**Kick-off: rail-hung automatic feeder for round bales**

Our crews run feeding contracts on dairy farms whose feed alleys are too tight for a tractor. We want a feeder that hangs from a rail, takes one bale at its rear end, cuts it up and lays the feed along either side by itself. We build it ourselves, 60 a year, and our own fitters look after it on site with hand tools.

**What it must do**
- Carry 1,000 kg: round bales up to 1,250 mm in diameter and 1,200 mm wide, or loose silage.
- Cut and lay a full load within 30 minutes, in a row at least 650 mm from the rail's centreline on either side.
- Weigh what it gives out to within 10 kg.
- Carry 75 litres of pelleted concentrate and add it in doses.
- Travel at 15 m/min or more.

**What it must fit**
- Rail: IPE 180 beam, underside 2,620 mm above the floor, with curves down to 2.5 m radius.
- Concentrate duct: outlet 2,250 mm above the floor, 225 mm right of the rail's centreline.
- Space when parked: 1,850 mm wide and 3,700 mm long over everything, with at least 240 mm free above the floor.
- Empty mass: 1,900 kg at most, without the rail.
- Supply: 400 V three-phase, planned for 9.7 kW of motors.

**Surroundings**
Damp, dust, ammonia and silage juice, so IP54 for everything electrical on the machine. People and cattle walk beside it: reach distances to ISO 13857, electrics to EN 60204-1.

**Cost and making**
This is a middle-priced machine. It must be sound, but nobody pays for looks. We are a sheet-metal and welding shop with a small machine shop. Our sheet is 1,250 mm wide, and there is no money for casting or moulding tools.

# The design

**A tonne on two swivels**

I start with the weight. At the memo's limits the laden machine is 2,900 kg. The worst moment comes when the loader lets go of a bale just inside the gate: its middle is then about 2,375 mm behind the front panels, with my hangers at 180 and 2,280 mm. The rear hanger takes 1,000 × 2,195 / 2,100 = 1,045 kg of the bale and half the machine, about 2,000 kg or 19.6 kN. That is 5 kN a wheel.

On a rigid carriage 2,100 mm long the end wheels would stand asin(1,050 / 2,500) = 25° askew to the rail in a 2.5 m curve, and jam. I therefore use two four-wheeled trolleys, each turning on a king pin and a thrust bearing. The pin is weakest in the 20 mm relief beside its M24 thread: 19.6 kN / 314 mm² = 62 MPa.

Each trolley has a 0.37 kW brake motor and a 15:1 worm reducer, with 2:1 more from a pinion to toothed wheel rims. That gives 18 m/min and 1,780 N together. Rolling at 2 % takes 570 N laden. Only the right-hand wheels drive. Empty, on a damp rail (friction 0.15), they grip with 1,495 × 9.81 / 2 × 0.15 = 1,100 N against 293 N of rolling, so starts must be gentle. A pair of 400 J buffers at each rail end faces 130 J at full speed.

Below each trolley a 90 mm tube is bolted into a sleeve on a cross member of 100 × 100 × 5 tube in S355. At the gusset's edge it sees 9.8 kN × 540 mm / 54 cm³ = 98 MPa. At the front member's height only 1,234 mm would remain over the slats, less than a bale, so the rear one stands 180 mm higher and leaves 1,414 mm.

**Weighing without the drive's forces**

Four 2.5 t shear-beam cells sit between the cross members' ends and the body. The travel force acts 0.5 to 0.7 m above them, and would tilt each cross member and bend the cells. A 100 mm square spine ties both hangers into one frame, and the trolleys take that moment as a small change of wheel load. Each cell's load end hangs on a shoulder screw with a spherical washer, and a slack M16 bolt beside it catches the body if a cell breaks.

**Getting the bale to the knives**

A mixing tub would have to turn the whole tonne on 9.7 kW. I cut only the bale's face: a slat floor pushes it against a bulkhead, and a knife drum works below.

If the bale jams, the slats rub under it (0.6 × 9.81 = 5.9 kN) and on the deck (about 0.3 × 9.81 = 2.9 kN). On a sprocket radius of 66.4 mm that is 586 N m. A 0.75 kW motor through 200:1 gives 5.12 × 200 × 0.64 = 655 N m at 7 rpm. Two 50.8 mm pitch chains carry 13 slats.

The drum is a 400 mm tube with 56 bolted knives in 14 paths. The spirals put at most two knives in line, so the 232 N m give each about 445 N at the 260 mm tip radius. Thirteen counter knives reach 42 mm into the knife circle, midway between the paths. A 1,250 mm bale against the bulkhead stands 43 mm inside that circle, so cutting starts at once.

A 7.5 kW gearmotor in line with the drum would end 1,415 mm from the centreline, and I have 925. It lies across the body above the drum instead, and drives by a one-inch chain: 1,450 / 3.7 × 17 / 23 = 290 rpm. The 50 mm shaft runs in sealed flange units outside the cheeks. The motor's 60 N m spring brake gives 300 N m at the drum, which should stop it in about half a second.

**From the drum to either side**

Chutes are cheaper, but at 45° from the outlet's edge they would be 206 mm above the floor before they reached 650 mm out. A reversing cross belt, 550 mm wide, does both sides. At 0.98 m/s the feed flies 0.28 m while it falls 0.4 m, and lands 745 mm out on the left and 760 on the right. Both rollers are crowned, so the belt centres itself either way.

Concentrate has its own hopper in the nose, about 85 litres, under a funnel whose rim stands 56 mm below the duct. An 80 mm auger gives 0.28 litres a turn. A tube around its last two turns holds the pellets back when it stops.

**Made from sheet, tube and bar**

At 60 a year nearly everything of ours is laser-cut, folded, sawn, welded or turned. The frame is S235 tube between 5 mm cheeks, painted. What touches feed is mostly stainless 304. Cheeks, drum and slats touch it too, painted or zinc-plated; how long that lasts in silage juice is to be tested. The pan under the floor is in two halves, so that each blank fits our sheet. Hood, shield, bulkhead and pans go in with 1.6 mm gaps to the cheeks, filled with washers, because a welded frame isn't true enough for a tight fit. Wheels, pinions and knives are hardened 42CrMo4. The funnel is rolled from aluminium sheet and riveted along its seam. Bearing units, chains, gearmotors, cells and switchgear are bought.

Power comes from a conductor rail beside the track through a towed collector, with two earth brushes. Leads to the rear run inside the top rails. Each load cell has a slack loop, so that its lead doesn't carry weight.

The frame is welded first. Then come hood, shield, deflectors and floor, then shafts and slats, drum, counter bar, bulkhead and walls with their strips. The belt unit is built on a bench and hung from below. Pans, hopper, gate and cabinet follow, then the hangers and covers. In service, two side hatches reach the drum's chain and bearings, jack screws tension the chains, and knives change with one M8 bolt each.

**Where it stands against the memo**

One change that I ask for below, a festoon cable in place of the towed collector, isn't in the model yet, and it holds up the release.

- Bale: met; 1,250 mm between the cheeks and 1,414 mm of height.
- Payload: not fully shown. King pin and cross member see 62 and 98 MPa at rest, and S355 yields at about 345, but the jolt of a dropped bale, the floor, frame and welds must be worked out before release.
- Loose silage: not shown. Up to the gate's top the chamber holds 1.25 × 2.12 × 1.07 = 2.8 m³, so 1,000 kg needs about 350 kg/m³; the buyer must tell us the density.
- Full load in 30 minutes: to be tested. It leaves about 12.7 kJ/kg at the drum.
- Row at 650 mm: 745 mm by calculation; wet lumps to be tested.
- Weighing to 10 kg: one division of each C3 cell, 2,500 / 3,000 kg, makes 3.3 kg in all; to be tested with cables fitted.
- Concentrate: met, 85 litres. Duct: met only if it hangs at the rail's end, since the travel motors can't pass it; I still have to ask where it hangs.
- Speed: met, 18 m/min. Curves: the swivel allows them, with 32° each way for the 25° needed; the cables' slack is to be tested.
- Width 1,660 mm over the knobs, length 3,360 mm, floor clearance 273 mm: met. The open gate needs about 1.4 m more behind.
- Mass: I budget 1,495 kg, but adding up the pieces points nearer 1,725. Both are under 1,900; to be weighed.
- Motors: 9.72 kW, met as rounded.
- IP54: met by the ratings of the cabinet, motors and controls; missed at the towed collector, which has no such rating and runs in a conductor rail with an open slot underneath. A festoon cable with IP54 connections must replace both; room for its loops, also in the curves, has to be worked out.
- ISO 13857: met by calculation at the belt's mouth, along its sides and over the chamber; the risk assessment must confirm it. From the belt's mouth to the knives is 238 + 532 + 91 = 861 mm, above the 850 for an arm. But that figure holds for openings up to 120, and the bare mouth would be 173 mm high, so a fixed plate behind each curtain leaves 117 mm at most, measured to the belt where it turns down round its roller. Whether wet lumps still pass is to be tested. Along the belt's sides the steel aprons end 5 mm above the belt frames. A 50 mm slot there would have only a rubber skirt behind it, and from the front one the knives are √(255² + 577²) + 91 = 722 mm away. At the chamber's open top the knives would lie only about 700 mm below a 1,846 mm wall, within an arm's reach over it. Cheeks, walls and bulkhead therefore stand 2,010 mm high; from 2,000 mm the standard asks no further distance from knives this low. The cheeks are cut to that height, while walls and bulkhead carry screwed-on strips of 4 mm sheet, because walls in one piece would be 1,260 mm high, more than our sheet's 1,250 mm. The strips end 130 mm below the rear cross member, so they don't upset the weighing. The gate stays at 1,800 mm, but it is 1,960 mm behind the knives, further than an arm reaches.
- EN 60204-1: to be tested.
- Cost: not costed; bought parts and shop hours must be priced before release.

Two limits remain: the knives reach only 485 mm above the deck, so tall silage blocks are not for this machine, which the buyer hasn't agreed to yet, and the counter bar is set by hand.

design.py (build123d, millimetres) builds the pieces and their assembly, and ends with product, the parts list, where each made piece names the folder of its shop programs. Its other words: bodies: what moves as one, the first standing still; joins: how the copies of a body hold; joints: a tree, each at 0 in the pose drawn; stops: copies that meet at the end of a range; loops: pins that close a linkage; couples: gears, screws, belts and cables; cables: drawn only; order: each copy with the way it comes from, and how far; show: about six seconds of the product at work; stands: false if it is held, hung or bolted down; mounted: what a wall, door or bench holds; along: threaded on before the wire is fixed; carries: the load of its use; yearly: how many are made in a year; spec: the ratings, loads, sizes and flows of such a product; drives: what moves each axis; tools: tool points with their payload. Part 1 of 6:

FILE: design.py
"""Rail-hung bale-cutting feed robot. x runs across the alley, y along the rail (front panels at 0); heights count from the alley floor."""
import math
import re
from collections import namedtuple

from build123d import *


RIGHT, LEFT, BACK, FRONT, UP, DOWN = (1, 0, 0), (-1, 0, 0), (0, 1, 0), (0, -1, 0), (0, 0, 1), (0, 0, -1)
SIDES = (-1, 1)
STANDING = (Align.CENTER, Align.CENTER, Align.MIN)
HANGING = (Align.CENTER, Align.CENTER, Align.MAX)

# ---- Standards
BEND_R = {1.5: 2, 2: 2.5, 3: 4, 4: 5}  # inside radius by sheet thickness
CLEAR = {3: 3.4, 4: 4.5, 5: 5.5, 6: 6.6, 8: 9, 10: 11, 12: 13, 14: 15.5, 16: 17, 20: 20.5}
PITCH = {3: 0.5, 4: 0.7, 5: 0.8, 6: 1, 8: 1.25, 10: 1.5, 12: 1.75, 14: 2, 16: 2, 20: 2.5, 24: 3}
HEXAGON = {6: (10, 4, 5.2), 8: (13, 5.3, 6.8), 10: (16, 6.4, 8.4), 12: (18, 7.5, 10.8), 14: (21, 8.8, 12.8),
           16: (24, 10, 14.8), 20: (30, 12.5, 18), 24: (36, 15, 21.5)}  # across flats, head height, nut height
KEYS = {20: (6, 6, 3.5), 25: (8, 7, 4), 40: (12, 8, 5), 50: (14, 9, 5.5)}  # DIN 6885 by shaft: width, height, depth in the shaft
KEY_LENGTH, STAR_KEY, DRUM_KEY, LONG_KEY = 40, 50, 63, 100
WASHERS = {6: (12, 6.4, 1.6), 8: (16, 8.4, 1.6), 10: (20, 10.5, 2), 12: (24, 13, 2.5), 14: (28, 15, 2.5), 16: (30, 17, 3),
           24: (72, 25, 5)}  # ISO 7089, M24 ISO 7093: outside, bore, thickness
RIVET_NUTS, RIVET_SINK = {6: (9, 13), 8: (11, 15)}, 1  # countersunk blind rivet nuts: hole, length as set
SHOULDER_SCREWS = {16: (12, 18, 24, 11, 8), 20: (16, 22, 30, 14, 10)}  # ISO 7379 by shoulder: thread, its length, head, its height, socket
CLINCH_HOLE, WELD_NUT = 8.7, (14, 6.5)  # clinch nut M6; DIN 929 M8: across flats, height
STUD_COLLAR, STUD_L, EYE_T, EYE_L, CLIP_T, CLIP_REACH, CLIP_RISE = 3, 12, 1, 26.5, 1.6, 14, 7.3  # weld studs M6, with earth lugs and P-clips
LEAD_IN, BAR_LEAD_IN = 1, 0.5  # chamfers: turned, and ground on the ends of bright bar
SLIP = 0.02  # off a turned shaft that slides into its bore
BRIGHT_PLAY = 0.07  # bright bar h9 stays as drawn, so hubs on it are bored E8
TIGHT = 0.02  # N7, for an outer ring that turns under load; shoulder and circlip hold it along its axis

# ---- Cladding
HALF_WIDTH, CLAD_LOW, TOP, SKIN = 800, 760, 1846, 1.5
CLAD_MID, CLAD_HEIGHT = (TOP + CLAD_LOW) / 2, TOP - CLAD_LOW
NOSE_HALF, NOSE_DEPTH, NOSE_BEVEL = 412, 220, 30
CORNER_T, CORNER_IN, CORNER_KNEE, CORNER_DEPTH = 2, 710, 747, 60
CORNER_SCREW_X, CORNER_SCREW_PITCH = 722, 338
COVER_FROM, COVER_TO, COVER_RETURN = 272, 1228, 165  # side covers
HATCH, HATCH_Y, HATCH_Z, HATCH_LAP = (500, 560), 650, 1110, 28  # the way to drum chain, drum bearings and counter bar clamps
LID_T, LID_VENT_Y, LID_NOTCH = 3, 600, 56
FUNNEL_X, FUNNEL_Y, FUNNEL_FOOT, FUNNEL_MOUTH, FUNNEL_RIM, FUNNEL_HEIGHT, FUNNEL_T = 225, -75, 224, 440, 470, 335, 2  # docks under the barn's filling duct
FUNNEL_THROAT, FUNNEL_BOLTS = 160, 184
FUNNEL_LIP, SEAM_TURN, SEAM_W, SEAM_RIVET, SEAM_HOLE, SEAM_GRIP, SEAM_RIVETS, SEAM_PITCH = 10, -20, 18, 4, 4.1, 3.6, 14, 22
PENDANT_W, PENDANT_D, PENDANT_H, PENDANT_Z, PENDANT_NECK, PENDANT_SLEEVE = 74, 56, 210, 1645, 68, 160
BUTTON_LOW, BUTTON_PITCH = 64, 34
HOLDER_W, HOLDER_D, HOLDER_H = 88, 66, 175

# ---- Frame
CHAMBER, PLATE = 625, 5  # half the chamber's width, cheek thickness
SIDE = CHAMBER + PLATE
SHIM = WASHERS[8][2]  # hood, shield, bulkhead and pans go in with this gap to each cheek; washers, counted at assembly, fill it
PANEL_HALF = CHAMBER - SHIM
TUBE, BEAM, SILL, POST, TUBE_WALL = 50, 70, 100, 70, 4  # hollow sections 50 x 50, 50 x 70, 50 x 100, 70 x 70
RAIL_X, POST_X = SIDE + TUBE / 2, SIDE + TUBE + POST / 2
UNDER, POST_LOW, OUTLET_LOW = 708, 645, 635
SEAM_Y, REAR, KEEL, WALL_LOW, WALL_T, LINER_T, UPRIGHT_LOW = 1255, 3000, 535, 750, 3, 2.5, 680
SILL_FROM, SILL_TO = SEAM_Y + TUBE / 2, REAR - TUBE
BAY_BEAM_Y, BAY_BEAM_Z = 190, (1285, TOP - BEAM / 2)  # beams for hopper and cabinet
BAY_FACE, LID_SEAM = BAY_BEAM_Y - TUBE / 2, BAY_BEAM_Y + 1
HOOD, HOOD_T = [(230, 650), (230, 1170), (700, 1360), (873, 1360)], 2
BULKHEAD_Y, BULKHEAD_LOW, BULKHEAD_T, FLANGE = 878, 1235, 4, 40  # the chamber's front wall
CHAMBER_TOP, STRIP_LAP = 2010, 55  # cheeks, and strips on walls and bulkhead, keep arms from the knives
HOOD_LIP_HALF = 610  # the hood's rear edge is turned up, and backs the bulkhead where the bale pushes on it
DUCT_Y, DUCT_Z, DUCT_D, RAIL_HOLE_Y, RAIL_HOLE = 240, 1600, 70, 245, 32  # cable ways
RISER_X, RISER_Y, CLIP_Z = -140, 270, 2030
RISERS = [(11, 20, 0), (10, -20, 0), (5, 6, 20), (5, -4, 20), (16, 0, -16)]  # the cables up the hanger: diameter, place in their clamp
RUN_Y, RUN_Z, BEAM_RUN_Z, EARTH_X, EARTH_Y, STRAP_X = 1010, 1660, 750, -540, 1160, 650  # clipped cable runs and earth studs
STANDOFF_D, STANDOFFS = 25, [(y, CLAD_MID + s * 420) for y in (150, 320, 950) for s in SIDES]
STANDOFF_L = HALF_WIDTH - SKIN - SIDE
GATE_LOW, GATE_TOP, GATE_PIVOT, GATE_FREE_END, GATE_LUG = 707, 1800, 25, -720, 12
GATE_SWING, GATE_PLAY, GATE_RIB, STILE_X, STILE_GAP = 90, 3, 40, 600, 8
LATCH_D, LATCH_THREAD, LATCH_PIN, LATCH_STROKE = 20, 33, 12, 12  # index plungers M20 x 1.5

# ---- Suspension
SPAN = 2100  # between the trolleys
HANGER_Y = (180, 180 + SPAN)
MEMBER, MEMBER_WALL, MEMBER_LENGTH, MEMBER_LOW = 100, 5, 1574, 1960
HANGER_TOP, SLEEVE_TOP, STEM, STEM_LOW, STEM_CAP = 2490, 2470, 90, 2090, 12
HANGER_BOLT_Z, HANGER_STEP = (2195, 2315), 60
REAR_RISE, REAR_STEM_LOW, REAR_BOLT_Z = 180, 2250, (2345, 2405)  # the rear cross member stands higher, and leaves 1400 for the bale
SPINE_Z, SPINE_WALL = 2345, 3  # ties both hangers into one frame, so that driving and buffer forces don't bend the load cells
SHEAR_TUBE = (22, 2.5, MEMBER + 1)  # diameter, wall, length
GUSSET_BASE, GUSSET_TIP, GUSSET_LOW, GUSSET_HEIGHT, GUSSET_T = 360, 40, 2043, 240, 6
CELL, CELL_LENGTH, CELL_BOLTS, CELL_ARM, CELL_X = 38, 171, 38, 114, 720  # shear beam of 2.5 t
PAD_T, PAD_W, CAP_T, CAP_TAIL, BLOCK_W, BLOCK_L, DROP_X, DROP_GAP = 20, 90, 12, 35, 40, 80, 762, 8
LOAD_D, LOAD_L, LOAD_HOLE = 20, 50, 21.5  # each cell's load end hangs free on a shoulder screw ISO 7379, which also checks it sideways
ROCKER_D, ROCKER_BORE, ROCKER_SEAT_BORE, ROCKER_R, ROCKER_T, ROCKER_SEAT_T, ROCKER_H = 36, 21, 23.2, 27, 6.3, 7.5, 10  # spherical washer and conical seat DIN 6319
PAD_LOW = MEMBER_LOW - PAD_T
CELL_LOW = PAD_LOW - LOAD_L + ROCKER_H

# ---- Track and trolleys
RAIL_Z, RAIL_H, RAIL_W, RAIL_FLANGE, RAIL_WEB, RAIL_ROOT = 2620, 180, 91, 8, 5.3, 9  # IPE 180
RAIL_LENGTH, TRAVEL = 6000, 1500  # one stock length of the track
RAIL_MID = sum(HANGER_Y) / 2
TREAD_D, TREAD_W, RIM_W, WHEEL_BASE, FLANGE_PLAY = 125, 30, 18, 170, 2
MODULE, WHEEL_TEETH, PINION_TEETH, BACKLASH = 3, 48, 24, 0.2
RIM_D, PINION_W = MODULE * (WHEEL_TEETH + 2), RIM_W - FLANGE_PLAY  # the rims meet the rail before the pinion can
WHEEL_X, WHEEL_Z = RAIL_W / 2 + FLANGE_PLAY - TREAD_W, RAIL_Z + RAIL_FLANGE + TREAD_D / 2
PINION_DROP = math.sqrt((MODULE * (WHEEL_TEETH + PINION_TEETH) / 2) ** 2 - (WHEEL_BASE / 2) ** 2)
BALL_BORE, BALL_OD, BALL_W, BALL_RING, BALL_SUNK, WHEEL_BORE = 25, 52, 20.6, 34, 7.5, 45  # bearing 3205
BORE_CLIP, SHAFT_CLIP = (55, 2.15, 2), (23.9, 1.3, 1.2)  # DIN 472 and 471: groove diameter, groove width, thickness
TROLLEY_IN, TROLLEY_T, TROLLEY_HALF, TROLLEY_TOP = 72, 12, 185, 2792
TROLLEY_OUT = TROLLEY_IN + TROLLEY_T
AXLE_NOSE, AXLE_NECK, AXLE_COLLAR, AXLE_THREAD, AXLE_STUD = 5, 32, 40, 20, 40
AXLE_PILOT, AXLE_PILOT_L = 22, 7  # in holes that are bored with the reducer's, which fixes the gears' centres
AXLE_SHOULDER = TROLLEY_IN - WHEEL_X - BALL_SUNK
YOKE_W, YOKE_T, YOKE_LOW = 100, 40, HANGER_TOP + 3
PIN_D, PIN_HEAD, PIN_HEAD_T, PIN_THREAD, PIN_STUD, PIN_COLLAR, PIN_RELIEF = 40, 54, 12, 24, 42, 3, (20, 5)  # the collar centres the washer
THRUST_OD, THRUST_H, THRUST_BALL, THRUST_SUNK, BUSH_OD, BUSH_H = 68, 19, 7 / 16 * IN, 8, 44, 25  # bearing 51208
V_RING_D, NIPPLE_Z, NIPPLE_TAP = 78, 28, 10  # its seal, and the grease way that opens between bush and bearing
THRUST_Z, THRUST_SEAT = YOKE_LOW + YOKE_T - THRUST_SUNK, THRUST_OD + 0.1
PIN_SHANK = THRUST_Z + THRUST_H - HANGER_TOP + STEM_CAP
STOP_LEG, STOP_T, STOP_LENGTH, BUFFER_DROP = 80, 10, 240, 40
BUFFER_D, BUFFER_H, BUFFER_THREAD, BUFFER_STUD = 80, 63, 12, 37  # a pair stops the laden robot from full speed
LINE_X, LINE_Z, LINE_W, LINE_H, LINE_ARM_T = -200, 2700, 56, 88, 8  # conductor rail
COLLECTOR_LOW, COLLECTOR_H, TOW_T = 2600, 70, 4
LINE_SLOT, TOW_PIN, TOW_FLOAT, TOW_Z = 14, 16, 25, 2568  # the collector runs in its own rail; its pin floats so far each way in the tow arm's slot
MARKER_Z, MARKER_L, MARKER_GAP = 2774, 20, 27

# ---- Knife drum and counter bar
DRUM_Y, DRUM_Z, DRUM_D, DRUM_WALL, DRUM_HALF, DRUM_SHAFT = 780, 920, 400, 6, 620, 50
DISC_X, DISC_T, HUB_D, HUB_FLANGE, HUB_FLANGE_T, HUB_PILOT, HUB_LENGTH, HUB_BOLTS = 560, 12, 80, 148, 15, 8, 62, 118
BEARING_PAD, BEARING_PAD_T, SPACER_D, SHAFT_HOLE = 170, 12, 62, 70
PATHS, PATH_PITCH, SPIRALS, TWIST = 14, 88, 4, 20
KNIFE_W, KNIFE_H, KNIFE_T, KNIFE_HEEL, KNIFE_TIP, KNIFE_BOLT, KNIFE_BEVEL, LUG_T, LUG_H = 60, 60, 4, 20, 6, 15, 25, 8, 30
KNIFE_SAG = DRUM_D / 2 - math.sqrt((DRUM_D / 2) ** 2 - (KNIFE_W / 2) ** 2)
RING_IN, RING_OUT, RING_T, FLAG_R = 203, 231, 12, 180
GUARD_R, GUARD_START, GUARD_ARC, GUARD_LEAD, GUARD_LIP, GUARD_DRAIN = 275, 50, 20, 30, 85, (80, 6)  # its lip strips the slats
SHIELD_TOP, SHIELD_LIP, SHIELD_TAB, SHIELD_BOLTS = 1110, 20, 170, 120  # the cut feed flies over this edge
BAR, BAR_WALL, BAR_LOW, BAR_END_T, BAR_PLAY, BAR_SWING = 80, 5, 1200, 12, 0.5, 20  # shims, chosen at assembly, fill the play
BAR_PIVOT, BAR_CLAMP = (840, 1290), (715, 1250)
BAR_HALF = CHAMBER - BAR_PLAY - BAR_END_T
SHOULDER_D, SHOULDER_L, SHOULDER_PLAY = 16, 16, 0.3  # ISO 7379
LINK, ROLLER, LINK_GAP, LINK_PLATE, LINK_T, LINK_PIN, LINK_WIDE = 25.4, 15.88, 17, 21, 3.5, 8.3, 36  # ISO 606 16B-1
MOTOR_TEETH, DRUM_TEETH, DRUM_LINKS, DRUM_CENTRES, CHAIN_X, SPROCKET_L, TOOTH_W = 17, 23, 76, 710.8, -722, 67, 16
MOTOR_Z, MOTOR_FACE, MOTOR_FOOT, CASE_LENGTH, BASE_T, HELICAL_RATIO = 1550, -620, 160, 260, 12, 3.7
MOTOR_Y = DRUM_Y - math.sqrt(DRUM_CENTRES ** 2 - (MOTOR_Z - DRUM_Z) ** 2)
FOOT_T, FOOT_HOLES, FOOT_LENGTH, BASE_LENGTH = 25, (230, 170), 280, 380

# ---- Floor conveyor
FLOOR_Y, FLOOR_Z, FLOOR_SHAFT, FLOOR_SHAFT_END = 1025, 640, 40, 690
FLOOR_LINK, FLOOR_TEETH, FLOOR_RUN, FLOOR_CHAIN_X = 2 * LINK, 8, 35, 590  # ISO 1275 216B
IDLER_Y = FLOOR_Y + FLOOR_RUN * FLOOR_LINK
DECK_Z, DECK_HALF, BEARERS, BEARER_INSET, BALE_Y = 695, 622, 5, 110, 1520
TONGUE_HALF, TONGUE_SHORT, DECK_BOLT_X = 542, 10, 565  # the deck runs on between the sprockets, to just short of each shaft's middle
RAMP_RUN, RAMP_SLOPE = 40, 15  # its ends are bent down: the slats dip on the sprockets, and ride up these ramps either way
SLAT_W, SLAT_H, SLAT_T, SLAT_HALF, SLAT_EVERY, SLAT_BOLT_X = 40, 20, 5, 570, 6, 555
RIB_T, RIB_H, RIB_HALF = 6, 10, 540  # grips the bale on the way in, and sweeps the pans on the way back
STAR_T, STAR_D, STAR_HUB, STAR_SEAT, STAR_BACK, STAR_FRONT, STAR_SCREW = 12, 144, 68, 60, 40, 10, 27
CHAIN_TAKE_UP, CHAIN_SLACK = 58, 4  # the slots of floor and drum chains take up 3 % of wear, or a pair of links; a new chain stands so far from their start
SLOT_SHIFT = CHAIN_TAKE_UP / 2 - CHAIN_SLACK
JACK_LUG, JACK_OFF, JACK_LENGTH, JACK_GAPS = (36, 50, 12), 12, 110, (30, 30, 8)  # gaps to the two idler bearings and to the drum gearmotor's foot
PAN_T, PAN_Z, PAN_LIP, PAN_PITCH, PAN_LAP, PAN_DRAIN, RUNNER, RUNNER_GAP = 2, 552, 25, 295, 70, (4, 80), (25, 10, 800), 14  # trays under the returning slats
PAN_FRONT_TOP, PAN_TAIL = 678, REAR - TUBE / 2  # they end under the drum's guard and on the tail beam
TAIL_SCREW_Y, PAN_TILT = PAN_TAIL - 10, 35  # each bale is drawn in over the rear pan's tail, which is hooked over the beam at this tilt and screwed down
FLOOR_MID = (FLOOR_Y + IDLER_Y) / 2
PAN_SEAM = FLOOR_MID + 20  # the front pan ends here, so that each blank comes out of a sheet of 1250

# ---- Cross belt
BELT_FRONT, BELT_HALF, BELT_LOW, BELT_TOP, BELT_FRAME_T, BELT_NOSE_R, BELT_LIP = 200, 580, 273, 483, 4, 65, 28
BELT_REAR, BELT_W, BELT_T, ROLLER_D, ROLLER_WALL, ROLLER_SHAFT, ROLLER_DISC = 790, 550, 3, 100, 5, 25, 6
BELT_Y, ROLLER_LENGTH = (BELT_FRONT + BELT_REAR) / 2, BELT_W + 4
ROLLER_Z, DRIVE_X, IDLE_X = 350, 480, -465
CROWN, CROWN_FLAT, TAKE_UP = 1.2, 220, 24  # each roller's ends are turned down by CROWN in diameter, which centres the belt both ways
BRACKET_X, BRACKET_W, BRACKET_D, BRACKET_LOW, BRACKET_TOP, BELT_LUG_T = 222, 50, 40, 285, 625, 8
SLIDE_FROM, SLIDE_TO, BOX_FROM, BOX_LOW, BOX_TOP, BOX_DEPTH = -515, -275, -497, 285, 436, 50
APRON_HALF, APRON_LOW, APRON_T, OUTLET_REAR = 528, BELT_TOP + 5, 6, 2 * BELT_Y - HOOD[0][0]  # no hand gets in over the belt frames
APRON_TOP = DRUM_Z - math.sqrt((GUARD_R + WALL_T) ** 2 - (DRUM_Y - OUTLET_REAR) ** 2)  # the rear one meets the drum's guard
SKIRT_T, SKIRT_BOLT_Z, STRIP_W, CURTAIN_HALF, CURTAIN_LOW, CURTAIN_X = 5, 555, 30, 246, 470, 520
MOUTH_LOW = 505  # a plate behind each curtain leaves less than 120 to the belt, wherever the idler stands
THROAT_HALF, DEFLECTOR_SLOPE, DEFLECTOR_FRONT, DEFLECTOR_Y, DEFLECTOR_Z, DEFLECTOR_GAP = 280, 55, 238, 368, 578, 6
DEFLECTOR_RISE = (CHAMBER - THROAT_HALF) * math.tan(math.radians(DEFLECTOR_SLOPE))
JUNCTION, JUNCTION_Z = (74, 56, 25), 377
GREASE_X, GREASE_Z, GREASE_PITCH, GREASE_OUT, GREASE_DROP, GREASE_WAY_Z, GREASE_HOLE = -260, 675, 32, 14, 36, 376, 10
STAY_GAP, STAY_H, STAY_Z, SCRAPER_PITCH = 80, 40, 332, 170
ARM_T, ARM_GAP, ARM_SPACER, ARM_X = 6, 40, 30, 305

# ---- Concentrate hopper
HOPPER_W, HOPPER_FRONT, HOPPER_KNEE, HOPPER_T, HOPPER_END_T, STRAP_T = 320, -190, 1275, 2, 4, 5
HOPPER_BACK, HOPPER_TOP = BAY_FACE - STRAP_T, TOP - 2
HOPPER_LEFT, HOPPER_RIGHT = FUNNEL_X - HOPPER_W / 2 - HOPPER_END_T, FUNNEL_X + HOPPER_W / 2 + HOPPER_END_T
TROUGH, TROUGH_FLAT, AUGER_Z, AUGER_D, AUGER_PITCH, AUGER_TURNS, AUGER_SHAFT = 47, 23, 960, 80, 60, 6, 20
AUGER_Y = HOPPER_BACK - TROUGH
SPOUT_W, SPOUT, AUGER_PLATE_T = 80, [(165, 1015), (57, 1015), (57, 900), (248, 720)], 6
DOSING_TUBE, DOSING_OUT = (88.9, 2, 130), 40  # it shrouds two turns of the flight, so that the stopped auger holds the pellets back
SPOUT_SIDE = [(50, 895), (245, 712), (255, 722), (255, 800), (175, 880)]
SPOUT_X = HOPPER_LEFT - SPOUT_W

# ---- Cabinet
CABINET, CABINET_X, CABINET_Z, CABINET_BOSS, CHASSIS_T = (400, 800, 300), -190, 1435, 10, 4
TERMINAL_X, TERMINAL_TOP, TERMINAL_W, TERMINAL_H, ENTRY_Y = -345, 1785, 40, 50, 25  # the cables come in well before the terminals, and have room to fan out
TERMINALS = [36, 21, 12, 12, 36, 42, 12, 12, 36, 21, 12, 12, 21, 12, 12, 12, 12, 12, 21, 21, 21, 12, 12, 21, 12]  # each cable's width of the row, from the top
ROW_LENGTH = sum(TERMINALS)
ISOLATOR = (100, 130, 85)
STATION, STATION_Z, RADAR_W, RADAR_Z, EAR_T = (44, 180, 44), 1250, 90, (760, 645), 4  # stop stations on the rear corners; safety radars under the nose and on the tail beam
BOARD, BOARD_HOLES, BOARD_AT, BOARD_T, BOARD_LIFT, SOCKET_H = (130, 90), (120, 80), (105, -270), 1.6, 10, 8
BOARD_SOCKETS = [*[(26 * (k - 1.5), 32) for k in range(4)], (0, -32)]  # four load cells, then supply and bus
FAN, FAN_CUT, FAN_DEPTH, FAN_Z = 252, 223, 97, 255  # in the door: the fan draws the air out at the top, and it comes in by the filter before the drum inverter
SENSOR_L = 50  # barrel sensors M12 x 1
DIN_W, DIN_H, DIN_LENGTH, DIN_X = 35, 7.5, 290, 30  # EN 60715 top-hat rail
SWITCHGEAR = {  # width, height and depth; rail; places along it
    "Main breaker": ((54, 90, 70), 0, [-100]), "Contactor": ((45, 80, 95), 0, [-48, -1]), "Control breaker": ((36, 90, 70), 0, [42]), "Drive breaker": ((54, 90, 70), 0, [92]),
    "Controller": ((110, 90, 75), 1, [-73]), "Power supply": ((40, 110, 115), 1, [5]), "Safety relay": ((45, 100, 115), 1, [49]),
    "Brake relay": ((18, 80, 70), 1, [82]), "Radio modem": ((36, 90, 70), 1, [111])}
INVERTERS = {"Inverter": (70, 140, 140), "Drum inverter": (140, 198, 180)}  # without their fixing lugs

# ---- Patterns of fasteners and small parts
ARM_PITCH, FLANGE_GAUGE, STOP_BOLT, TOW_BOLTS, TOW_RISE, YOKE_BOLTS, LIMIT_RUN = 1900, 55, 40, 44, 40, 60, 300  # track and trolleys; laden, it stops in 90
WALL_PITCH, WALL_END_PITCH, BULKHEAD_Z, BULKHEAD_PITCH, FLANGE_SCREW = 380, 400, 1590, 150, 26  # chamber
DEFLECTOR_BOLTS, SKIRT_PITCH, CURTAIN_PITCH, CURTAIN_Z = 180, 320, 320, 601  # outlet
BED_BOLT_Z, BRACKET_BOLT_Z, BOX_SCREWS, DISC_INSET, BELT_SENSOR_X = (328, 372), (560, 602), 160, 10, -150  # belt unit
NOSE_PITCH, NOSE_SCREW_Y, LID_PITCH, LID_SCREWS, CABINET_BOLTS, INVERTER_PITCH = 460, -22, 560, 20, 320, 74  # covers and cabinet
SPROCKET_SCREW, AUGER_BOLTS, GATE_SENSOR, PHOTOCELL = 26, (28, 68), 40, (1150, 1250)

# ---- Bought units
Unit = namedtuple("Unit", "name side hub bolts hole flange high middle bore ring short rim grub grams")
UNIT_20 = Unit("FYJ 20 TF", 86, 60, 64, 12, 12, 25.5, 15, 20, 31, 12.7, 28.2, 6, (538, 72))
UNIT_25 = Unit("FYJ 25 TF", 95, 68, 70, 12, 14, 27, 16, 25, 34.1, 14.3, 33.7, 6, (745, 86))
UNIT_40 = Unit("FYJ 40 TF", 130, 100, 102, 16, 16, 36, 21, 40, 49.2, 19, 51.8, 8, (1621, 279))
UNIT_50 = Unit("FYJ 50 TF", 143, 112, 111, 16, 18, 40, 22, 50, 51.6, 19, 62.5, 10, (2099, 351))
Motor = namedtuple("Motor", "d length reach box flange shaft gland")  # IEC 60072 frames; gland: the side of the terminal box that takes the cable
Worm = namedtuple("Worm", "motor box offset radius width foot neck tail bore circle thread ratio pilot")
DRUM_MOTOR = Motor(258, 525, 188, 120, 250, 38, LEFT)
BELT_GEAR = Worm(Motor(156, 235, 112, 84, 160, 19, RIGHT), UP, -60, 60, 76, 16, 61, 76, ROLLER_SHAFT, 75, 8, 7.5, 50)
TRAVEL_GEAR = Worm(Motor(138, 273, 112, 94, 105, 14, UP), UP, 50, 58, 84, 48, 80, 62, 25, 85, 8, 15, 80)
FLOOR_GEAR = Worm(Motor(156, 237, 124, 98, 160, 19, UP), LEFT, 110, 110, 150, 8, 210, 115, FLOOR_SHAFT, 165, 12, 200, 110)
AUGER_GEAR = Worm(Motor(122, 190, 104, 80, 90, 11, UP), UP, -40, 48, 72, 28, 70, 50, AUGER_SHAFT, 60, 6, 30, 40)
QUILL_SUNK = 2  # a reducer's hollow shaft begins so far behind its mounting face
PILOT_L, PILOT_PLAY = 4, 0.2  # each reducer's spigot, and its play in a laser-cut hole
GEAR_FLANGE, GEAR_FLANGE_T, GEAR_BOLT_X, GEAR_BOLT_Y = (-73, 97, -55, 55), 10, (-62, 87), 40  # the travel reducer's output flange, bolted from outside
PINION_X = WHEEL_X + TREAD_W + RIM_W - PINION_W
PINION_COLLAR = TROLLEY_OUT + QUILL_SUNK - PINION_X
PINION_LENGTH = PINION_COLLAR + TRAVEL_GEAR.foot + TRAVEL_GEAR.width - QUILL_SUNK - 1
PINION_KEY, END_WASHER, END_TAP = 121, (38, 4), (8, 20, 26)  # END_TAP: thread, its depth, drilled depth


# ======== Places

def at(x, y, z, way=UP, across=None):
    """A place whose z points along way, and whose x along across."""
    return Plane((x, y, z), across or (BACK if abs(Vector(way).X) > 0.9 else RIGHT), way).location


def sizes_of(kind):
    """Thread and length in a fastener's name."""
    return [int(n) for n in re.findall(r"\d+", kind)]


def ring(place, circle, count=4, start=45):
    return [place * spot for spot in PolarLocations(circle / 2, count, start).local_locations]


def behind(bolts, grip):
    """The places of the nuts on bolts that pass through grip."""
    return [bolt * Pos(0, 0, -grip) * Rot(180, 0, 0) for bolt in bolts]


def corners(places, unit, z):
    """The four bolts of each bearing unit, z above its back."""
    return [p * Pos(i * unit.bolts / 2, j * unit.bolts / 2, z) for p in places for i in SIDES for j in SIDES]


def grub(unit):
    """The set screw in a bearing unit's inner ring; it is as long as it is thick."""
    return at(0, unit.bore / 2 + unit.grub, unit.middle - unit.short + unit.ring - 0.7 * unit.grub, BACK)


def pitch_radius(pitch, teeth):
    return pitch / 2 / math.sin(math.pi / teeth)


def chain_pins(pitch, links, teeth, centres):
    """The pins of a chain round sprockets at x = 0 and x = centres, clockwise from the top of the first."""
    r1, r2 = (pitch_radius(pitch, n) for n in teeth)
    lean = math.degrees(math.asin((r1 - r2) / centres))
    run, wrap = centres * math.cos(math.radians(lean)) / pitch, teeth[1] * (0.5 - lean / 180)
    far, pins = Vector(centres, 0), []
    for s in range(links):
        if s < run:
            pins.append(Vector(s * pitch, r1).rotate(Axis.Z, -lean))
        elif s < run + wrap:
            pins.append(far + Vector(0, r2).rotate(Axis.Z, -lean - (s - run) * 360 / teeth[1]))
        elif s < 2 * run + wrap:
            pins.append(far + Vector((run + wrap - s) * pitch, -r2).rotate(Axis.Z, lean))
        else:
            pins.append(Vector(0, -r1).rotate(Axis.Z, lean - (s - 2 * run - wrap) * 360 / teeth[0]))
    return pins


def bearing_of(v):
    return math.degrees(math.atan2(v.Y, v.X))


def chain_links(pins):
    return [Location((p + q) / 2, (0, 0, bearing_of(q - p))) for p, q in zip(pins, pins[1:] + pins[:1])]


def meshed(y):
    """The turn that sets a geared wheel's teeth between the pinion's."""
    toward = bearing_of(Vector(y, PINION_DROP))
    return Rot(0, 0, toward + 180 - (180 - toward * PINION_TEETH) / WHEEL_TEETH)


def motor_on(gear):
    """Where the motor's flange sits on its worm reducer."""
    return at(gear.offset, gear.neck, gear.foot + gear.width / 2, BACK, Vector(gear.box).cross(Vector(BACK)))


def round_drum(angle, r, onward=0):
    """y and z of a point so many degrees behind the drum's lowest, and onward along the tangent."""
    return tuple(Vector(DRUM_Y, DRUM_Z) + Vector(onward, -r).rotate(Axis.Z, angle))[:2]


def shield_knee(r):
    """Where the tangent from the guard's front edge meets the upright one."""
    return round_drum(-GUARD_START, r, -r * math.tan(math.radians(90 - GUARD_START) / 2))


def key_on(shaft, d, z):
    """A key in the shaft's keyway, which lies on its +x side."""
    return shaft * at(d / 2 - KEYS[d][2], 0, z, RIGHT, UP)


FLIP = Rot(0, 180, 0)
DATUM = Vector(0, 0, -BELT_LOW)  # the assembly's z = 0 is the underside of the belt unit, which hangs so far above the alley
TROLLEYS = [Pos(0, y, 0) for y in HANGER_Y]
WHEELS = {s: [t * at(s * WHEEL_X, e * WHEEL_BASE / 2, WHEEL_Z, (s, 0, 0)) * meshed(e * WHEEL_BASE / 2) for t in TROLLEYS for e in SIDES] for s in SIDES}
AXLES = [wheel * Pos(0, 0, BALL_SUNK) for wheel in WHEELS[1] + WHEELS[-1]]
STOPS = [t * Rot(0, 0, 180 * k) * Pos(0, -TROLLEY_HALF - TRAVEL - BUFFER_H, RAIL_Z) for k, t in enumerate(TROLLEYS)]
GATE_Y = REAR + GATE_PIVOT
LATCHES = [at(-RAIL_X, GATE_Y, GATE_TOP + GATE_PLAY), at(-RAIL_X, GATE_Y, GATE_LOW - GATE_PLAY, DOWN)]  # the lugs' faces toward the gate
HANGERS = list(zip(HANGER_Y, (0, REAR_RISE)))
CELLS = [(s, y, rise) for y, rise in HANGERS for s in SIDES]
DRUM = at(0, DRUM_Y, DRUM_Z, RIGHT)
DRUM_SEATS = [DRUM * Rot(0, 0, k * 360 / SPIRALS + i * TWIST) * Pos(0, DRUM_D / 2, (i - (PATHS - 1) / 2) * PATH_PITCH) for i in range(PATHS) for k in range(SPIRALS)]
BAR_SEATS = [at((i - (PATHS - 2) / 2) * PATH_PITCH, DRUM_Y, BAR_LOW - KNIFE_SAG, RIGHT, FRONT) for i in range(PATHS - 1)]
DRUM_CHAIN = at(CHAIN_X, MOTOR_Y, MOTOR_Z, LEFT, (0, DRUM_Y - MOTOR_Y, DRUM_Z - MOTOR_Z))
DRUM_PINS = chain_pins(LINK, DRUM_LINKS, (MOTOR_TEETH, DRUM_TEETH), DRUM_CENTRES)
MOTOR_AXIS = DRUM_CHAIN * Rot(0, 0, bearing_of(DRUM_PINS[0])) * Pos(0, 0, CHAIN_X)  # z runs to the left from the machine's middle
DRUM_AXIS = DRUM_CHAIN * Pos(DRUM_CENTRES, 0, CHAIN_X) * Rot(0, 0, bearing_of(DRUM_PINS[DRUM_LINKS // 2 - 4] - Vector(DRUM_CENTRES, 0)))
DRUM_SHAFT_ENDS = (-700, SPROCKET_L - TOOTH_W / 2 - CHAIN_X + 3)
DRUM_KEYS = (*[s * (DISC_X + (HUB_LENGTH - HUB_PILOT) / 2) for s in SIDES], (SPROCKET_L - TOOTH_W) / 2 - CHAIN_X)
MOTOR_KEY = -CHAIN_X - (SPROCKET_L - TOOTH_W) / 2
FLOOR_PINS = chain_pins(FLOOR_LINK, 2 * FLOOR_RUN + FLOOR_TEETH, (FLOOR_TEETH, FLOOR_TEETH), IDLER_Y - FLOOR_Y)
FLOOR_AXES = [at(0, y, FLOOR_Z, RIGHT) for y in (FLOOR_Y, IDLER_Y)]
STARS = [axis * Rot(90 - 90 * s, 0, 0) * Pos(0, 0, FLOOR_CHAIN_X) for axis in FLOOR_AXES for s in SIDES]
STAR_KEYS = [s * (FLOOR_CHAIN_X - (STAR_BACK - STAR_FRONT) / 2) for s in SIDES]
FLOOR_DRIVE_END = SIDE + FLOOR_GEAR.foot + FLOOR_GEAR.width - 2
FLOOR_DRIVE_KEY = FLOOR_DRIVE_END - 70
SLAT_LINKS = chain_links(FLOOR_PINS)[1::SLAT_EVERY]
BEARER_Y = [FLOOR_Y + BEARER_INSET + k * (IDLER_Y - FLOOR_Y - 2 * BEARER_INSET) / (BEARERS - 1) for k in range(BEARERS)]
BEARER_Z = DECK_Z - WALL_T - BEAM / 2
PAN_FLOORS = {-1: PAN_Z, 1: PAN_Z - PAN_T}  # the rear pan slides under the front one
MOTOR_SEAT = Pos(MOTOR_FACE + CASE_LENGTH / 2, MOTOR_Y, MOTOR_Z - MOTOR_FOOT)
BELT_FACES = [(-1, BELT_FRONT), (1, BELT_REAR)]
APRON_FACES = [(-1, HOOD[0][0] + APRON_T), (1, OUTLET_REAR - APRON_T)]
ROLLERS = [at(x, BELT_Y, ROLLER_Z, FRONT) for x in (DRIVE_X, IDLE_X)]
ROLLER_END = BELT_Y - BELT_FRONT + 42
BELT_GEAR_Y = BELT_FRONT - ARM_GAP - ARM_T
ROLLER_DRIVE_END = BELT_Y - BELT_GEAR_Y + BELT_GEAR.foot + BELT_GEAR.width - 1
ROLLER_KEY = ROLLER_DRIVE_END - 50
AUGER = at(0, AUGER_Y, AUGER_Z, RIGHT)
AUGER_ENDS = (SPOUT_X - 42, HOPPER_RIGHT + AUGER_PLATE_T + AUGER_GEAR.foot + AUGER_GEAR.width - 2)
AUGER_KEY = AUGER_ENDS[1] - 36
CHASSIS = at(CABINET_X, BAY_FACE - CABINET_BOSS - CHASSIS_T, CABINET_Z, FRONT)  # the face that carries the switchgear
BUTTONS = [at(0, -PENDANT_D / 2, BUTTON_LOW + k * BUTTON_PITCH, FRONT) for k in range(4)]  # back, forward, stop, reset
DIN_ROWS = [CHASSIS * Pos(DIN_X, z, 0) for z in (300, 165)]
PANEL = {name: at(s * HALF_WIDTH, y, z, (s, 0, 0), (0, s, 0)) for name, s, y, z in (  # controls in the side covers
    ("screen", -1, 800, 1520), ("isolator", -1, 1080, 1620), ("left stop", -1, 1080, 1420), ("right stop", 1, 1080, 1420), ("horn", 1, 1080, 1620))}

AT = {  # every copy of every piece but the fasteners
    "Rail": [at(0, RAIL_MID, RAIL_Z, FRONT)],
    "End stop": [stop * at(0, 0, 0, RIGHT, FRONT) for stop in STOPS],
    "Buffer": [stop * at(s * (TROLLEY_IN + TROLLEY_T / 2), 0, -BUFFER_DROP, BACK) for stop in STOPS for s in SIDES],
    "Conductor arm": [Pos(0, RAIL_MID + k * ARM_PITCH, RAIL_Z + RAIL_H) for k in (-1.5, -0.5, 0.5, 1.5)],
    "Conductor rail": [Pos(LINE_X, RAIL_MID, LINE_Z)],
    "Line cap": [at(LINE_X, RAIL_MID - RAIL_LENGTH / 2, LINE_Z + LINE_H / 2, FRONT)],
    "Line feed": [at(LINE_X, RAIL_MID + RAIL_LENGTH / 2, LINE_Z + LINE_H / 2, BACK)],
    "Rail marker": [at(-RAIL_WEB / 2, HANGER_Y[0] + k * (TRAVEL - LIMIT_RUN), MARKER_Z - 2, LEFT) for k in (-1, 0, 1)],
    "Collector": [Pos(LINE_X, HANGER_Y[0], COLLECTOR_LOW)],
    "Tow arm": [Pos(-TROLLEY_OUT, HANGER_Y[0], TOW_Z)],
    "Drive plate": [t * Pos(TROLLEY_IN, 0, WHEEL_Z) for t in TROLLEYS],
    "Idle plate": [t * Pos(-TROLLEY_OUT, 0, WHEEL_Z) for t in TROLLEYS],
    "Geared wheel": WHEELS[1],
    "Plain wheel": WHEELS[-1],
    **dict.fromkeys(("Wheel axle", "Wheel bearing inner ring", "Wheel bearing outer ring", "Bore circlip", "Shaft circlip"), AXLES),
    "Pinion": [t * at(PINION_X, 0, WHEEL_Z - PINION_DROP, RIGHT) for t in TROLLEYS],
    **dict.fromkeys(("Yoke", "Yoke bush"), [t * Pos(0, 0, YOKE_LOW) for t in TROLLEYS]),
    "Thrust bearing seat": [t * Pos(0, 0, THRUST_Z) for t in TROLLEYS],
    "Thrust bearing balls": [t * Pos(0, 0, THRUST_Z + THRUST_H / 2) for t in TROLLEYS],
    "Thrust bearing washer": [t * at(0, 0, THRUST_Z + THRUST_H, DOWN) for t in TROLLEYS],
    "Swivel seal": [t * Pos(0, 0, YOKE_LOW + YOKE_T) for t in TROLLEYS],
    "Grease nipple": [t * at(0, YOKE_W / 2, YOKE_LOW + NIPPLE_Z, BACK) for t in TROLLEYS],
    **dict.fromkeys(("King pin", "Stem cap"), [Pos(0, y, HANGER_TOP - STEM_CAP) for y in HANGER_Y]),
    "Hanger stem": [Pos(0, HANGER_Y[0], STEM_LOW)],
    "Rear stem": [Pos(0, HANGER_Y[1], REAR_STEM_LOW)],
    **{piece: [Pos(0, y, MEMBER_LOW + MEMBER + rise)] for piece, (y, rise) in zip(("Hanger sleeve", "Rear sleeve"), HANGERS)},
    "Shear tube": [at(-SHEAR_TUBE[2] / 2, y, z, RIGHT) for y, levels in zip(HANGER_Y, (HANGER_BOLT_Z, REAR_BOLT_Z)) for z in levels],
    "Gusset": [at(0, y + e * MEMBER / 2, GUSSET_LOW + rise, (0, e, 0), (-e, 0, 0)) for y, rise in HANGERS for e in SIDES],
    "Cross member": [at(-MEMBER_LENGTH / 2, y, MEMBER_LOW + MEMBER / 2 + rise, RIGHT) for y, rise in HANGERS],
    "Spine": [at(0, HANGER_Y[0] + MEMBER / 2, SPINE_Z, BACK)],
    "Cell pad": [Pos(s * CELL_X, y, PAD_LOW + rise) * Rot(0, 0, 90 - 90 * s) for s, y, rise in CELLS],
    "Load screw": [at(s * CELL_X, y, PAD_LOW + rise, DOWN) for s, y, rise in CELLS],
    **dict.fromkeys(("Rocker washer", "Rocker seat"), [Pos(s * CELL_X, y, PAD_LOW - LOAD_L + rise) for s, y, rise in CELLS]),
    "Load cell": [Pos(s * CELL_X, y - CELL_ARM, CELL_LOW + CELL / 2 + rise) * Rot(0, 0, 180) for s, y, rise in CELLS],  # the load end hangs plumb under the trolley
    "Cell block": [Pos(s * CELL_X, y - CELL_ARM, TOP + CAP_T + rise) for s, y, rise in CELLS],
    "Post cap": [Pos(s * SIDE, y, TOP + CAP_T / 2 + rise) * Rot(0, 90 - 90 * s, 0) for s, y, rise in CELLS],
    "Left cheek": [Pos(-SIDE, DRUM_Y, DRUM_Z)],
    "Right cheek": [Pos(CHAMBER, DRUM_Y, DRUM_Z)],
    "Side member": [Pos(x, IDLER_Y, FLOOR_Z) for x in (-SIDE, CHAMBER)],
    "Top rail": [at(s * RAIL_X, SKIN, TOP - BEAM / 2, BACK, (s, 0, 0)) for s in SIDES],
    "Sill": [at(-RAIL_X, SILL_FROM, UNDER + SILL / 2, BACK, LEFT), at(RAIL_X, SILL_TO, UNDER + SILL / 2, FRONT)],
    "Middle upright": [Pos(-RAIL_X, SEAM_Y, UNDER), Pos(RAIL_X, SEAM_Y, TOP - BEAM) * FLIP],
    "End upright": [at(s * RAIL_X, REAR - TUBE / 2, UPRIGHT_LOW, UP, (s, 0, 0)) for s in SIDES],
    "Left post": [Pos(-POST_X, SKIN + POST / 2, POST_LOW)],
    "Right post": [Pos(POST_X, SKIN + POST / 2, POST_LOW)],
    "Rear post": [Pos(s * POST_X, SKIN + POST / 2 + SPAN, UNDER) for s in SIDES],
    "Front beam": [at(-SIDE - TUBE, SKIN + TUBE / 2, UNDER + BEAM / 2, RIGHT)],
    "Middle beam": [at(-CHAMBER, BAY_BEAM_Y, BAY_BEAM_Z[0], RIGHT)],
    "Top beam": [at(-CHAMBER, BAY_BEAM_Y, BAY_BEAM_Z[1], RIGHT)],
    "Outlet beam": [at(-CHAMBER, HOOD[0][0] - TUBE / 2, OUTLET_LOW + BEAM / 2, RIGHT)],
    "Cross beam": [at(-CHAMBER, y, z, RIGHT) for y, z in [(BELT_REAR + BRACKET_D + TUBE / 2, KEEL + 10 + BEAM / 2), *[(y, BEARER_Z) for y in BEARER_Y[1:-1]]]],
    "Tail beam": [at(-CHAMBER, REAR - TUBE / 2, DECK_Z - BEAM / 2, RIGHT)],
    "End bearer": [at(-CHAMBER, BEARER_Y[0], BEARER_Z, RIGHT), at(CHAMBER, BEARER_Y[-1], BEARER_Z, LEFT, FRONT)],
    "Motor bearer": [at(-CHAMBER, MOTOR_Y - SLOT_SHIFT, MOTOR_Z - MOTOR_FOOT - BASE_T - MEMBER / 2, RIGHT)],
    "Motor base": [MOTOR_SEAT * Pos(0, -SLOT_SHIFT, -BASE_T)],
    "Bearing pad": [at(s * SIDE, DRUM_Y, DRUM_Z, (s, 0, 0)) for s in SIDES],
    "Cover standoff": [at(s * SIDE, y, z, (s, 0, 0)) for s in SIDES for y, z in STANDOFFS],
    "Jack lug": [*[at(s * SIDE, IDLER_Y - UNIT_40.side / 2 - gap, FLOOR_Z, FRONT, (s, 0, 0)) for s, gap in zip(SIDES, JACK_GAPS)],
                 MOTOR_SEAT * at(0, FOOT_LENGTH / 2 + JACK_GAPS[2], 0, BACK, UP)],
    "Hinge lug": [Pos(RAIL_X, GATE_Y, z) for z in (GATE_LOW - GATE_LUG, GATE_TOP + GATE_PLAY)],
    "Latch lug": [LATCHES[0], Pos(0, 0, -GATE_LUG) * Pos(LATCHES[1].position)],
    **dict.fromkeys(("Latch body", "Latch pin"), [p * Pos(0, 0, LATCH_THREAD) for p in LATCHES]),
    "Gate": [Pos(RAIL_X, GATE_Y, GATE_LOW)],
    "Gate stile": [Pos(s * STILE_X, REAR + WALL_T + GATE_RIB / 2, GATE_LOW + STILE_GAP) for s in SIDES],
    "Gate rail": [at(GATE_RIB / 2 - STILE_X, REAR + WALL_T + GATE_RIB / 2, (GATE_LOW + GATE_TOP) / 2, RIGHT)],
    **dict.fromkeys(("Lower guard", "Drum shield"), [Pos(0, DRUM_Y, DRUM_Z)]),
    "Apron": [at(0, y, APRON_LOW, (0, e, 0), (-e, 0, 0)) for e, y in APRON_FACES],
    "Belt lug": [at(s * (BRACKET_X + (BRACKET_W + BELT_LUG_T) / 2), y + e * BRACKET_D, OUTLET_LOW, (-e, 0, 0), (0, -e, 0)) for e, y in BELT_FACES for s in SIDES],
    "Chamber wall": [Pos(x, SEAM_Y, WALL_LOW) for x in (-SIDE, SIDE - LINER_T)],
    "Wall strip": [Pos(x, SEAM_Y, TOP) for x in (LINER_T - SIDE, SIDE - LINER_T - BULKHEAD_T)],
    "Floor plate": [Pos(0, FLOOR_MID, DECK_Z)],
    "Front pan": [Pos(0, FLOOR_MID, PAN_FLOORS[-1])],
    "Rear pan": [Pos(0, FLOOR_MID, PAN_FLOORS[1])],
    "Chain runner": [at(s * (FLOOR_CHAIN_X + LINK_T), PAN_SEAM + gap, PAN_FLOORS[e] + RUNNER[1] / 2, (0, e, 0)) for e, gap in zip(SIDES, (0, RUNNER_GAP)) for s in SIDES],
    "Hood": [Pos(0, *HOOD[1])],
    "Bulkhead": [Pos(0, BULKHEAD_Y, TOP)],
    "Bulkhead strip": [at(0, BULKHEAD_Y, TOP, BACK, LEFT)],
    "Left deflector": [Pos(-THROAT_HALF, DEFLECTOR_Y, DEFLECTOR_Z)],
    "Right deflector": [Pos(THROAT_HALF, DEFLECTOR_Y, DEFLECTOR_Z)],
    "Skirt": [at(0, y, SKIRT_BOLT_Z, (0, -e, 0), (e, 0, 0)) for e, y in APRON_FACES],
    "Mouth plate": [at(s * CURTAIN_X, BELT_Y, CURTAIN_Z, (s, 0, 0), (0, s, 0)) for s in SIDES],
    "Curtain": [at(s * (CURTAIN_X + WALL_T), BELT_Y, CURTAIN_Z, (s, 0, 0), (0, s, 0)) for s in SIDES],
    "Drum tube": [DRUM],
    "Drum disc": [DRUM_AXIS * Rot(turn, 0, 0) * Pos(0, 0, DISC_X - DISC_T) for turn in (0, 180)],
    "Drum hub": [DRUM_AXIS * Rot(turn, 0, 0) * Pos(0, 0, DISC_X) for turn in (0, 180)],
    "Drum spacer": [DRUM_AXIS * Rot(turn, 0, 0) * Pos(0, 0, DISC_X + HUB_LENGTH) for turn in (0, 180)],
    "Drum flag": [DRUM * Rot(0, 0, turn) * Pos(0, 0, 1 - DRUM_HALF) for turn in (90, 270)],
    "Drum shaft": [DRUM_AXIS],
    "Knife lug": DRUM_SEATS,
    "Counter lug": BAR_SEATS,
    "Knife": DRUM_SEATS + BAR_SEATS,
    "Anti-wrap ring": [at(s * CHAMBER, DRUM_Y, DRUM_Z, (-s, 0, 0), (0, e, 0)) for e in SIDES for s in SIDES],
    "Counter bar": [at(-BAR_HALF, DRUM_Y, BAR_LOW + BAR / 2, RIGHT)],
    "Bar end": [Pos(x, *BAR_PIVOT) for x in (-BAR_HALF - BAR_END_T, BAR_HALF)],
    "Pivot screw": [*[at(s * (CHAMBER - BAR_PLAY), *BAR_PIVOT, (s, 0, 0)) for s in SIDES],
                    at(RAIL_X, GATE_Y, GATE_LOW), at(RAIL_X, GATE_Y, GATE_TOP + GATE_PLAY, DOWN)],
    "Bar shim": [at(s * (CHAMBER - BAR_PLAY), *BAR_CLAMP, (s, 0, 0)) for s in SIDES],
    **dict.fromkeys(("Drum bearing", "Drum bearing ring"), [at(s * (SIDE + BEARING_PAD_T), DRUM_Y, DRUM_Z, (s, 0, 0), (0, s, 0)) for s in SIDES]),
    "Drum reducer": [at(MOTOR_FACE, MOTOR_Y, MOTOR_Z, RIGHT)],
    **dict.fromkeys(("Drum motor", "Drum rotor"), [at(MOTOR_FACE + CASE_LENGTH, MOTOR_Y, MOTOR_Z, RIGHT)]),
    "Drum output": [MOTOR_AXIS * Pos(0, 0, -MOTOR_FACE)],
    "Motor sprocket": [MOTOR_AXIS * Pos(0, 0, -CHAIN_X) * Rot(180, 0, 0)],
    "Drum sprocket": [DRUM_AXIS * Pos(0, 0, -CHAIN_X)],
    "Drum chain": [DRUM_CHAIN],
    "Floor drive shaft": FLOOR_AXES[:1],
    "Floor idler shaft": FLOOR_AXES[1:],
    **dict.fromkeys(("Floor sprocket", "Sprocket hub"), STARS),
    **dict.fromkeys(("Floor bearing", "Floor bearing ring"), [at(s * SIDE, y, FLOOR_Z, (s, 0, 0), (0, -s, 0)) for s, y in ((-1, FLOOR_Y), (-1, IDLER_Y), (1, IDLER_Y))]),
    "Left floor chain": [FLOOR_AXES[0] * Pos(0, 0, -FLOOR_CHAIN_X)],
    "Right floor chain": [FLOOR_AXES[0] * Pos(0, 0, FLOOR_CHAIN_X)],
    **dict.fromkeys(("Slat", "Slat rib"), [FLOOR_AXES[0] * link * Pos(0, SLAT_H / 2, 0) * Rot(0, 0, 180) for link in SLAT_LINKS]),
    "Front belt frame": [Pos(0, BELT_FRONT, ROLLER_Z)],
    "Rear belt frame": [Pos(0, BELT_REAR, ROLLER_Z)],
    "Slide bed": [Pos(0, BELT_Y, ROLLER_Z + ROLLER_D / 2)],
    "Belt bracket": [at(s * BRACKET_X, y + e * BRACKET_D / 2, BRACKET_LOW, UP, (-e, 0, 0)) for e, y in BELT_FACES for s in SIDES],
    "Front take-up": [Pos(IDLE_X, BELT_FRONT, ROLLER_Z)],
    "Rear take-up": [Pos(IDLE_X, BELT_REAR, ROLLER_Z)],
    "Take-up cover": [at((BOX_FROM + SLIDE_TO) / 2, y, ROLLER_Z, UP, (-e, 0, 0)) for e, y in BELT_FACES],
    "Roller tube": ROLLERS,
    "Roller disc": [roller * Pos(0, 0, e * (ROLLER_LENGTH / 2 - DISC_INSET)) for roller in ROLLERS for e in SIDES],
    "Belt drive shaft": ROLLERS[:1],

    "Belt idler shaft": ROLLERS[1:],
    **dict.fromkeys(("Belt bearing", "Belt bearing ring"), [at(x, y + e * lift, ROLLER_Z, (0, e, 0), (0, 0, way * e))
                                                            for x, lift, way in ((DRIVE_X, 0, 1), (IDLE_X, BELT_FRAME_T, -1)) for e, y in BELT_FACES]),
    "Cross belt": [at((DRIVE_X + IDLE_X) / 2, BELT_Y, ROLLER_Z, FRONT)],
    "Torque arm": [at(DRIVE_X, BELT_FRONT - ARM_GAP, ROLLER_Z, FRONT)],
    "Arm spacer": [at(ARM_X, BELT_FRONT, ROLLER_Z, FRONT)],
    **dict.fromkeys(("Bed stay", "Belt scraper"), [at(x - s * STAY_GAP, BELT_Y, STAY_Z, (s, 0, 0), (0, s, 0)) for s, x in zip(SIDES, (IDLE_X, DRIVE_X))]),
    "Line grommet": [at(GREASE_X, y, GREASE_WAY_Z, (0, e, 0)) for e, y in BELT_FACES],  # a grease line crosses under the slide bed
    "Grease block": [at(GREASE_X, HOOD[0][0] - TUBE, GREASE_Z, FRONT)],
    "Member plug": [at(s * MEMBER_LENGTH / 2, y, MEMBER_LOW + MEMBER / 2 + rise, (s, 0, 0)) for s, y, rise in CELLS],
    "Upright plug": [Pos(s * RAIL_X, REAR - TUBE / 2, TOP) for s in SIDES],
    "Bracket plug": [Pos(s * BRACKET_X, y + e * BRACKET_D / 2, BRACKET_TOP) for e, y in BELT_FACES for s in SIDES],
    "Junction box": [at(0, BELT_FRONT, JUNCTION_Z, FRONT)],
    **dict.fromkeys(("Hopper front", "Hopper back"), [Pos(FUNNEL_X, AUGER_Y, AUGER_Z)]),
    "Hopper outlet end": [Pos(HOPPER_LEFT, AUGER_Y, AUGER_Z)],
    "Hopper drive end": [Pos(HOPPER_RIGHT - HOPPER_END_T, AUGER_Y, AUGER_Z)],
    "Hopper strap": [at(FUNNEL_X, BAY_FACE, z, FRONT) for z in BAY_BEAM_Z],
    "Spout": [Pos(SPOUT_X, AUGER_Y, AUGER_Z)],
    "Spout side": [Pos(SPOUT_X - AUGER_PLATE_T, AUGER_Y, AUGER_Z)],
    "Dosing tube": [AUGER * Pos(0, 0, HOPPER_LEFT - DOSING_OUT)],
    "Auger plate": [AUGER * Pos(0, 0, HOPPER_RIGHT)],
    "Auger shaft": [AUGER],
    "Auger flight": [AUGER * Pos(0, 0, HOPPER_RIGHT - 16 - AUGER_TURNS * AUGER_PITCH)],
    **dict.fromkeys(("Auger bearing", "Auger bearing ring"), [at(SPOUT_X - AUGER_PLATE_T, AUGER_Y, AUGER_Z, LEFT)]),
    "Centre cover": [Pos(0, -NOSE_DEPTH, CLAD_MID)],
    "Front panel": [Pos(s * NOSE_HALF, 0, CLAD_MID) * Rot(0, 90 - 90 * s, 0) for s in SIDES],
    "Corner post": [Pos(s * CORNER_IN, 0, CLAD_MID) * Rot(0, 90 - 90 * s, 0) for s in SIDES],
    "Left cover": [Pos(-HALF_WIDTH, COVER_FROM, CLAD_LOW)],
    "Right cover": [Pos(HALF_WIDTH, COVER_FROM, CLAD_LOW)],
    "Service hatch": [at(s * HALF_WIDTH, HATCH_Y, HATCH_Z, (s, 0, 0)) for s in SIDES],
    "Hopper lid": [Pos(0, 0, TOP)],
    "Bay lid": [Pos(0, LID_SEAM, TOP)],
    "Funnel": [Pos(FUNNEL_X, FUNNEL_Y, TOP + LID_T)],
    "Seam strip": [Pos(FUNNEL_X, FUNNEL_Y, TOP + LID_T) * Rot(0, 0, SEAM_TURN)
                   * at(0, -(FUNNEL_FOOT + FUNNEL_MOUTH) / 4, FUNNEL_HEIGHT / 2, (0, -FUNNEL_HEIGHT, (FUNNEL_FOOT - FUNNEL_MOUTH) / 2))],
    "Button box holder": [Pos(0, -NOSE_DEPTH, PENDANT_Z - SKIN)],
    **dict.fromkeys(("Button box", "Button box sleeve", "Button box stop", "Button box collars"), [Pos(0, -NOSE_DEPTH - HOLDER_D / 2, PENDANT_Z)]),
    "Cheek grommet": [at(s * SIDE, DUCT_Y, DUCT_Z, (s, 0, 0)) for s in SIDES],
    "Conduit grommet": [at(s * RAIL_X, RAIL_HOLE_Y + y, z, way) for y, z, way in ((0, TOP, UP), (SPAN, TOP, UP), (0, TOP - BEAM, DOWN)) for s in SIDES],
    "Cable clamp": [at(RISER_X, y + MEMBER / 2, CLIP_Z + rise, BACK, LEFT) for y, rise in HANGERS],
    "Lid grommet": [Pos(RISER_X, RISER_Y, TOP + SKIN)],
    **dict.fromkeys(("Cabinet", "Cabinet door"), [at(CABINET_X, BAY_FACE, CABINET_Z, FRONT)]),
    "Cabinet fan": [at(CABINET_X, BAY_FACE - CABINET[2], CABINET_Z + FAN_Z, FRONT)],
    "Outlet filter": [at(CABINET_X, BAY_FACE - CABINET[2], CABINET_Z - FAN_Z, FRONT)],
    "Chassis plate": [CHASSIS],
    "DIN rail": DIN_ROWS,
    **{name: [DIN_ROWS[row] * Pos(x, 0, DIN_H) for x in spots] for name, (_, row, spots) in SWITCHGEAR.items()},
    "Inverter": [CHASSIS * Pos(-80 + INVERTER_PITCH * k, -10, 0) for k in range(4)],
    "Drum inverter": [CHASSIS * Pos(-55, -245, 0)],
    "Terminal row": [CHASSIS * Pos(TERMINAL_X - CABINET_X, TERMINAL_TOP - CABINET_Z - ROW_LENGTH / 2, 0)],
    "Weighing board": [CHASSIS * Pos(*BOARD_AT, BOARD_LIFT)],
    "Touch screen": [PANEL["screen"]],
    "Isolator knob": [PANEL["isolator"]],
    "Stop button": [PANEL["left stop"], PANEL["right stop"]],
    "Horn": [PANEL["horn"]],
    "Screen module": behind([PANEL["screen"]], SKIN),
    "Isolator body": behind([PANEL["isolator"]], SKIN),
    "Contact block": behind([PANEL["left stop"], PANEL["right stop"]], SKIN),
    "Horn body": behind([PANEL["horn"]], SKIN),
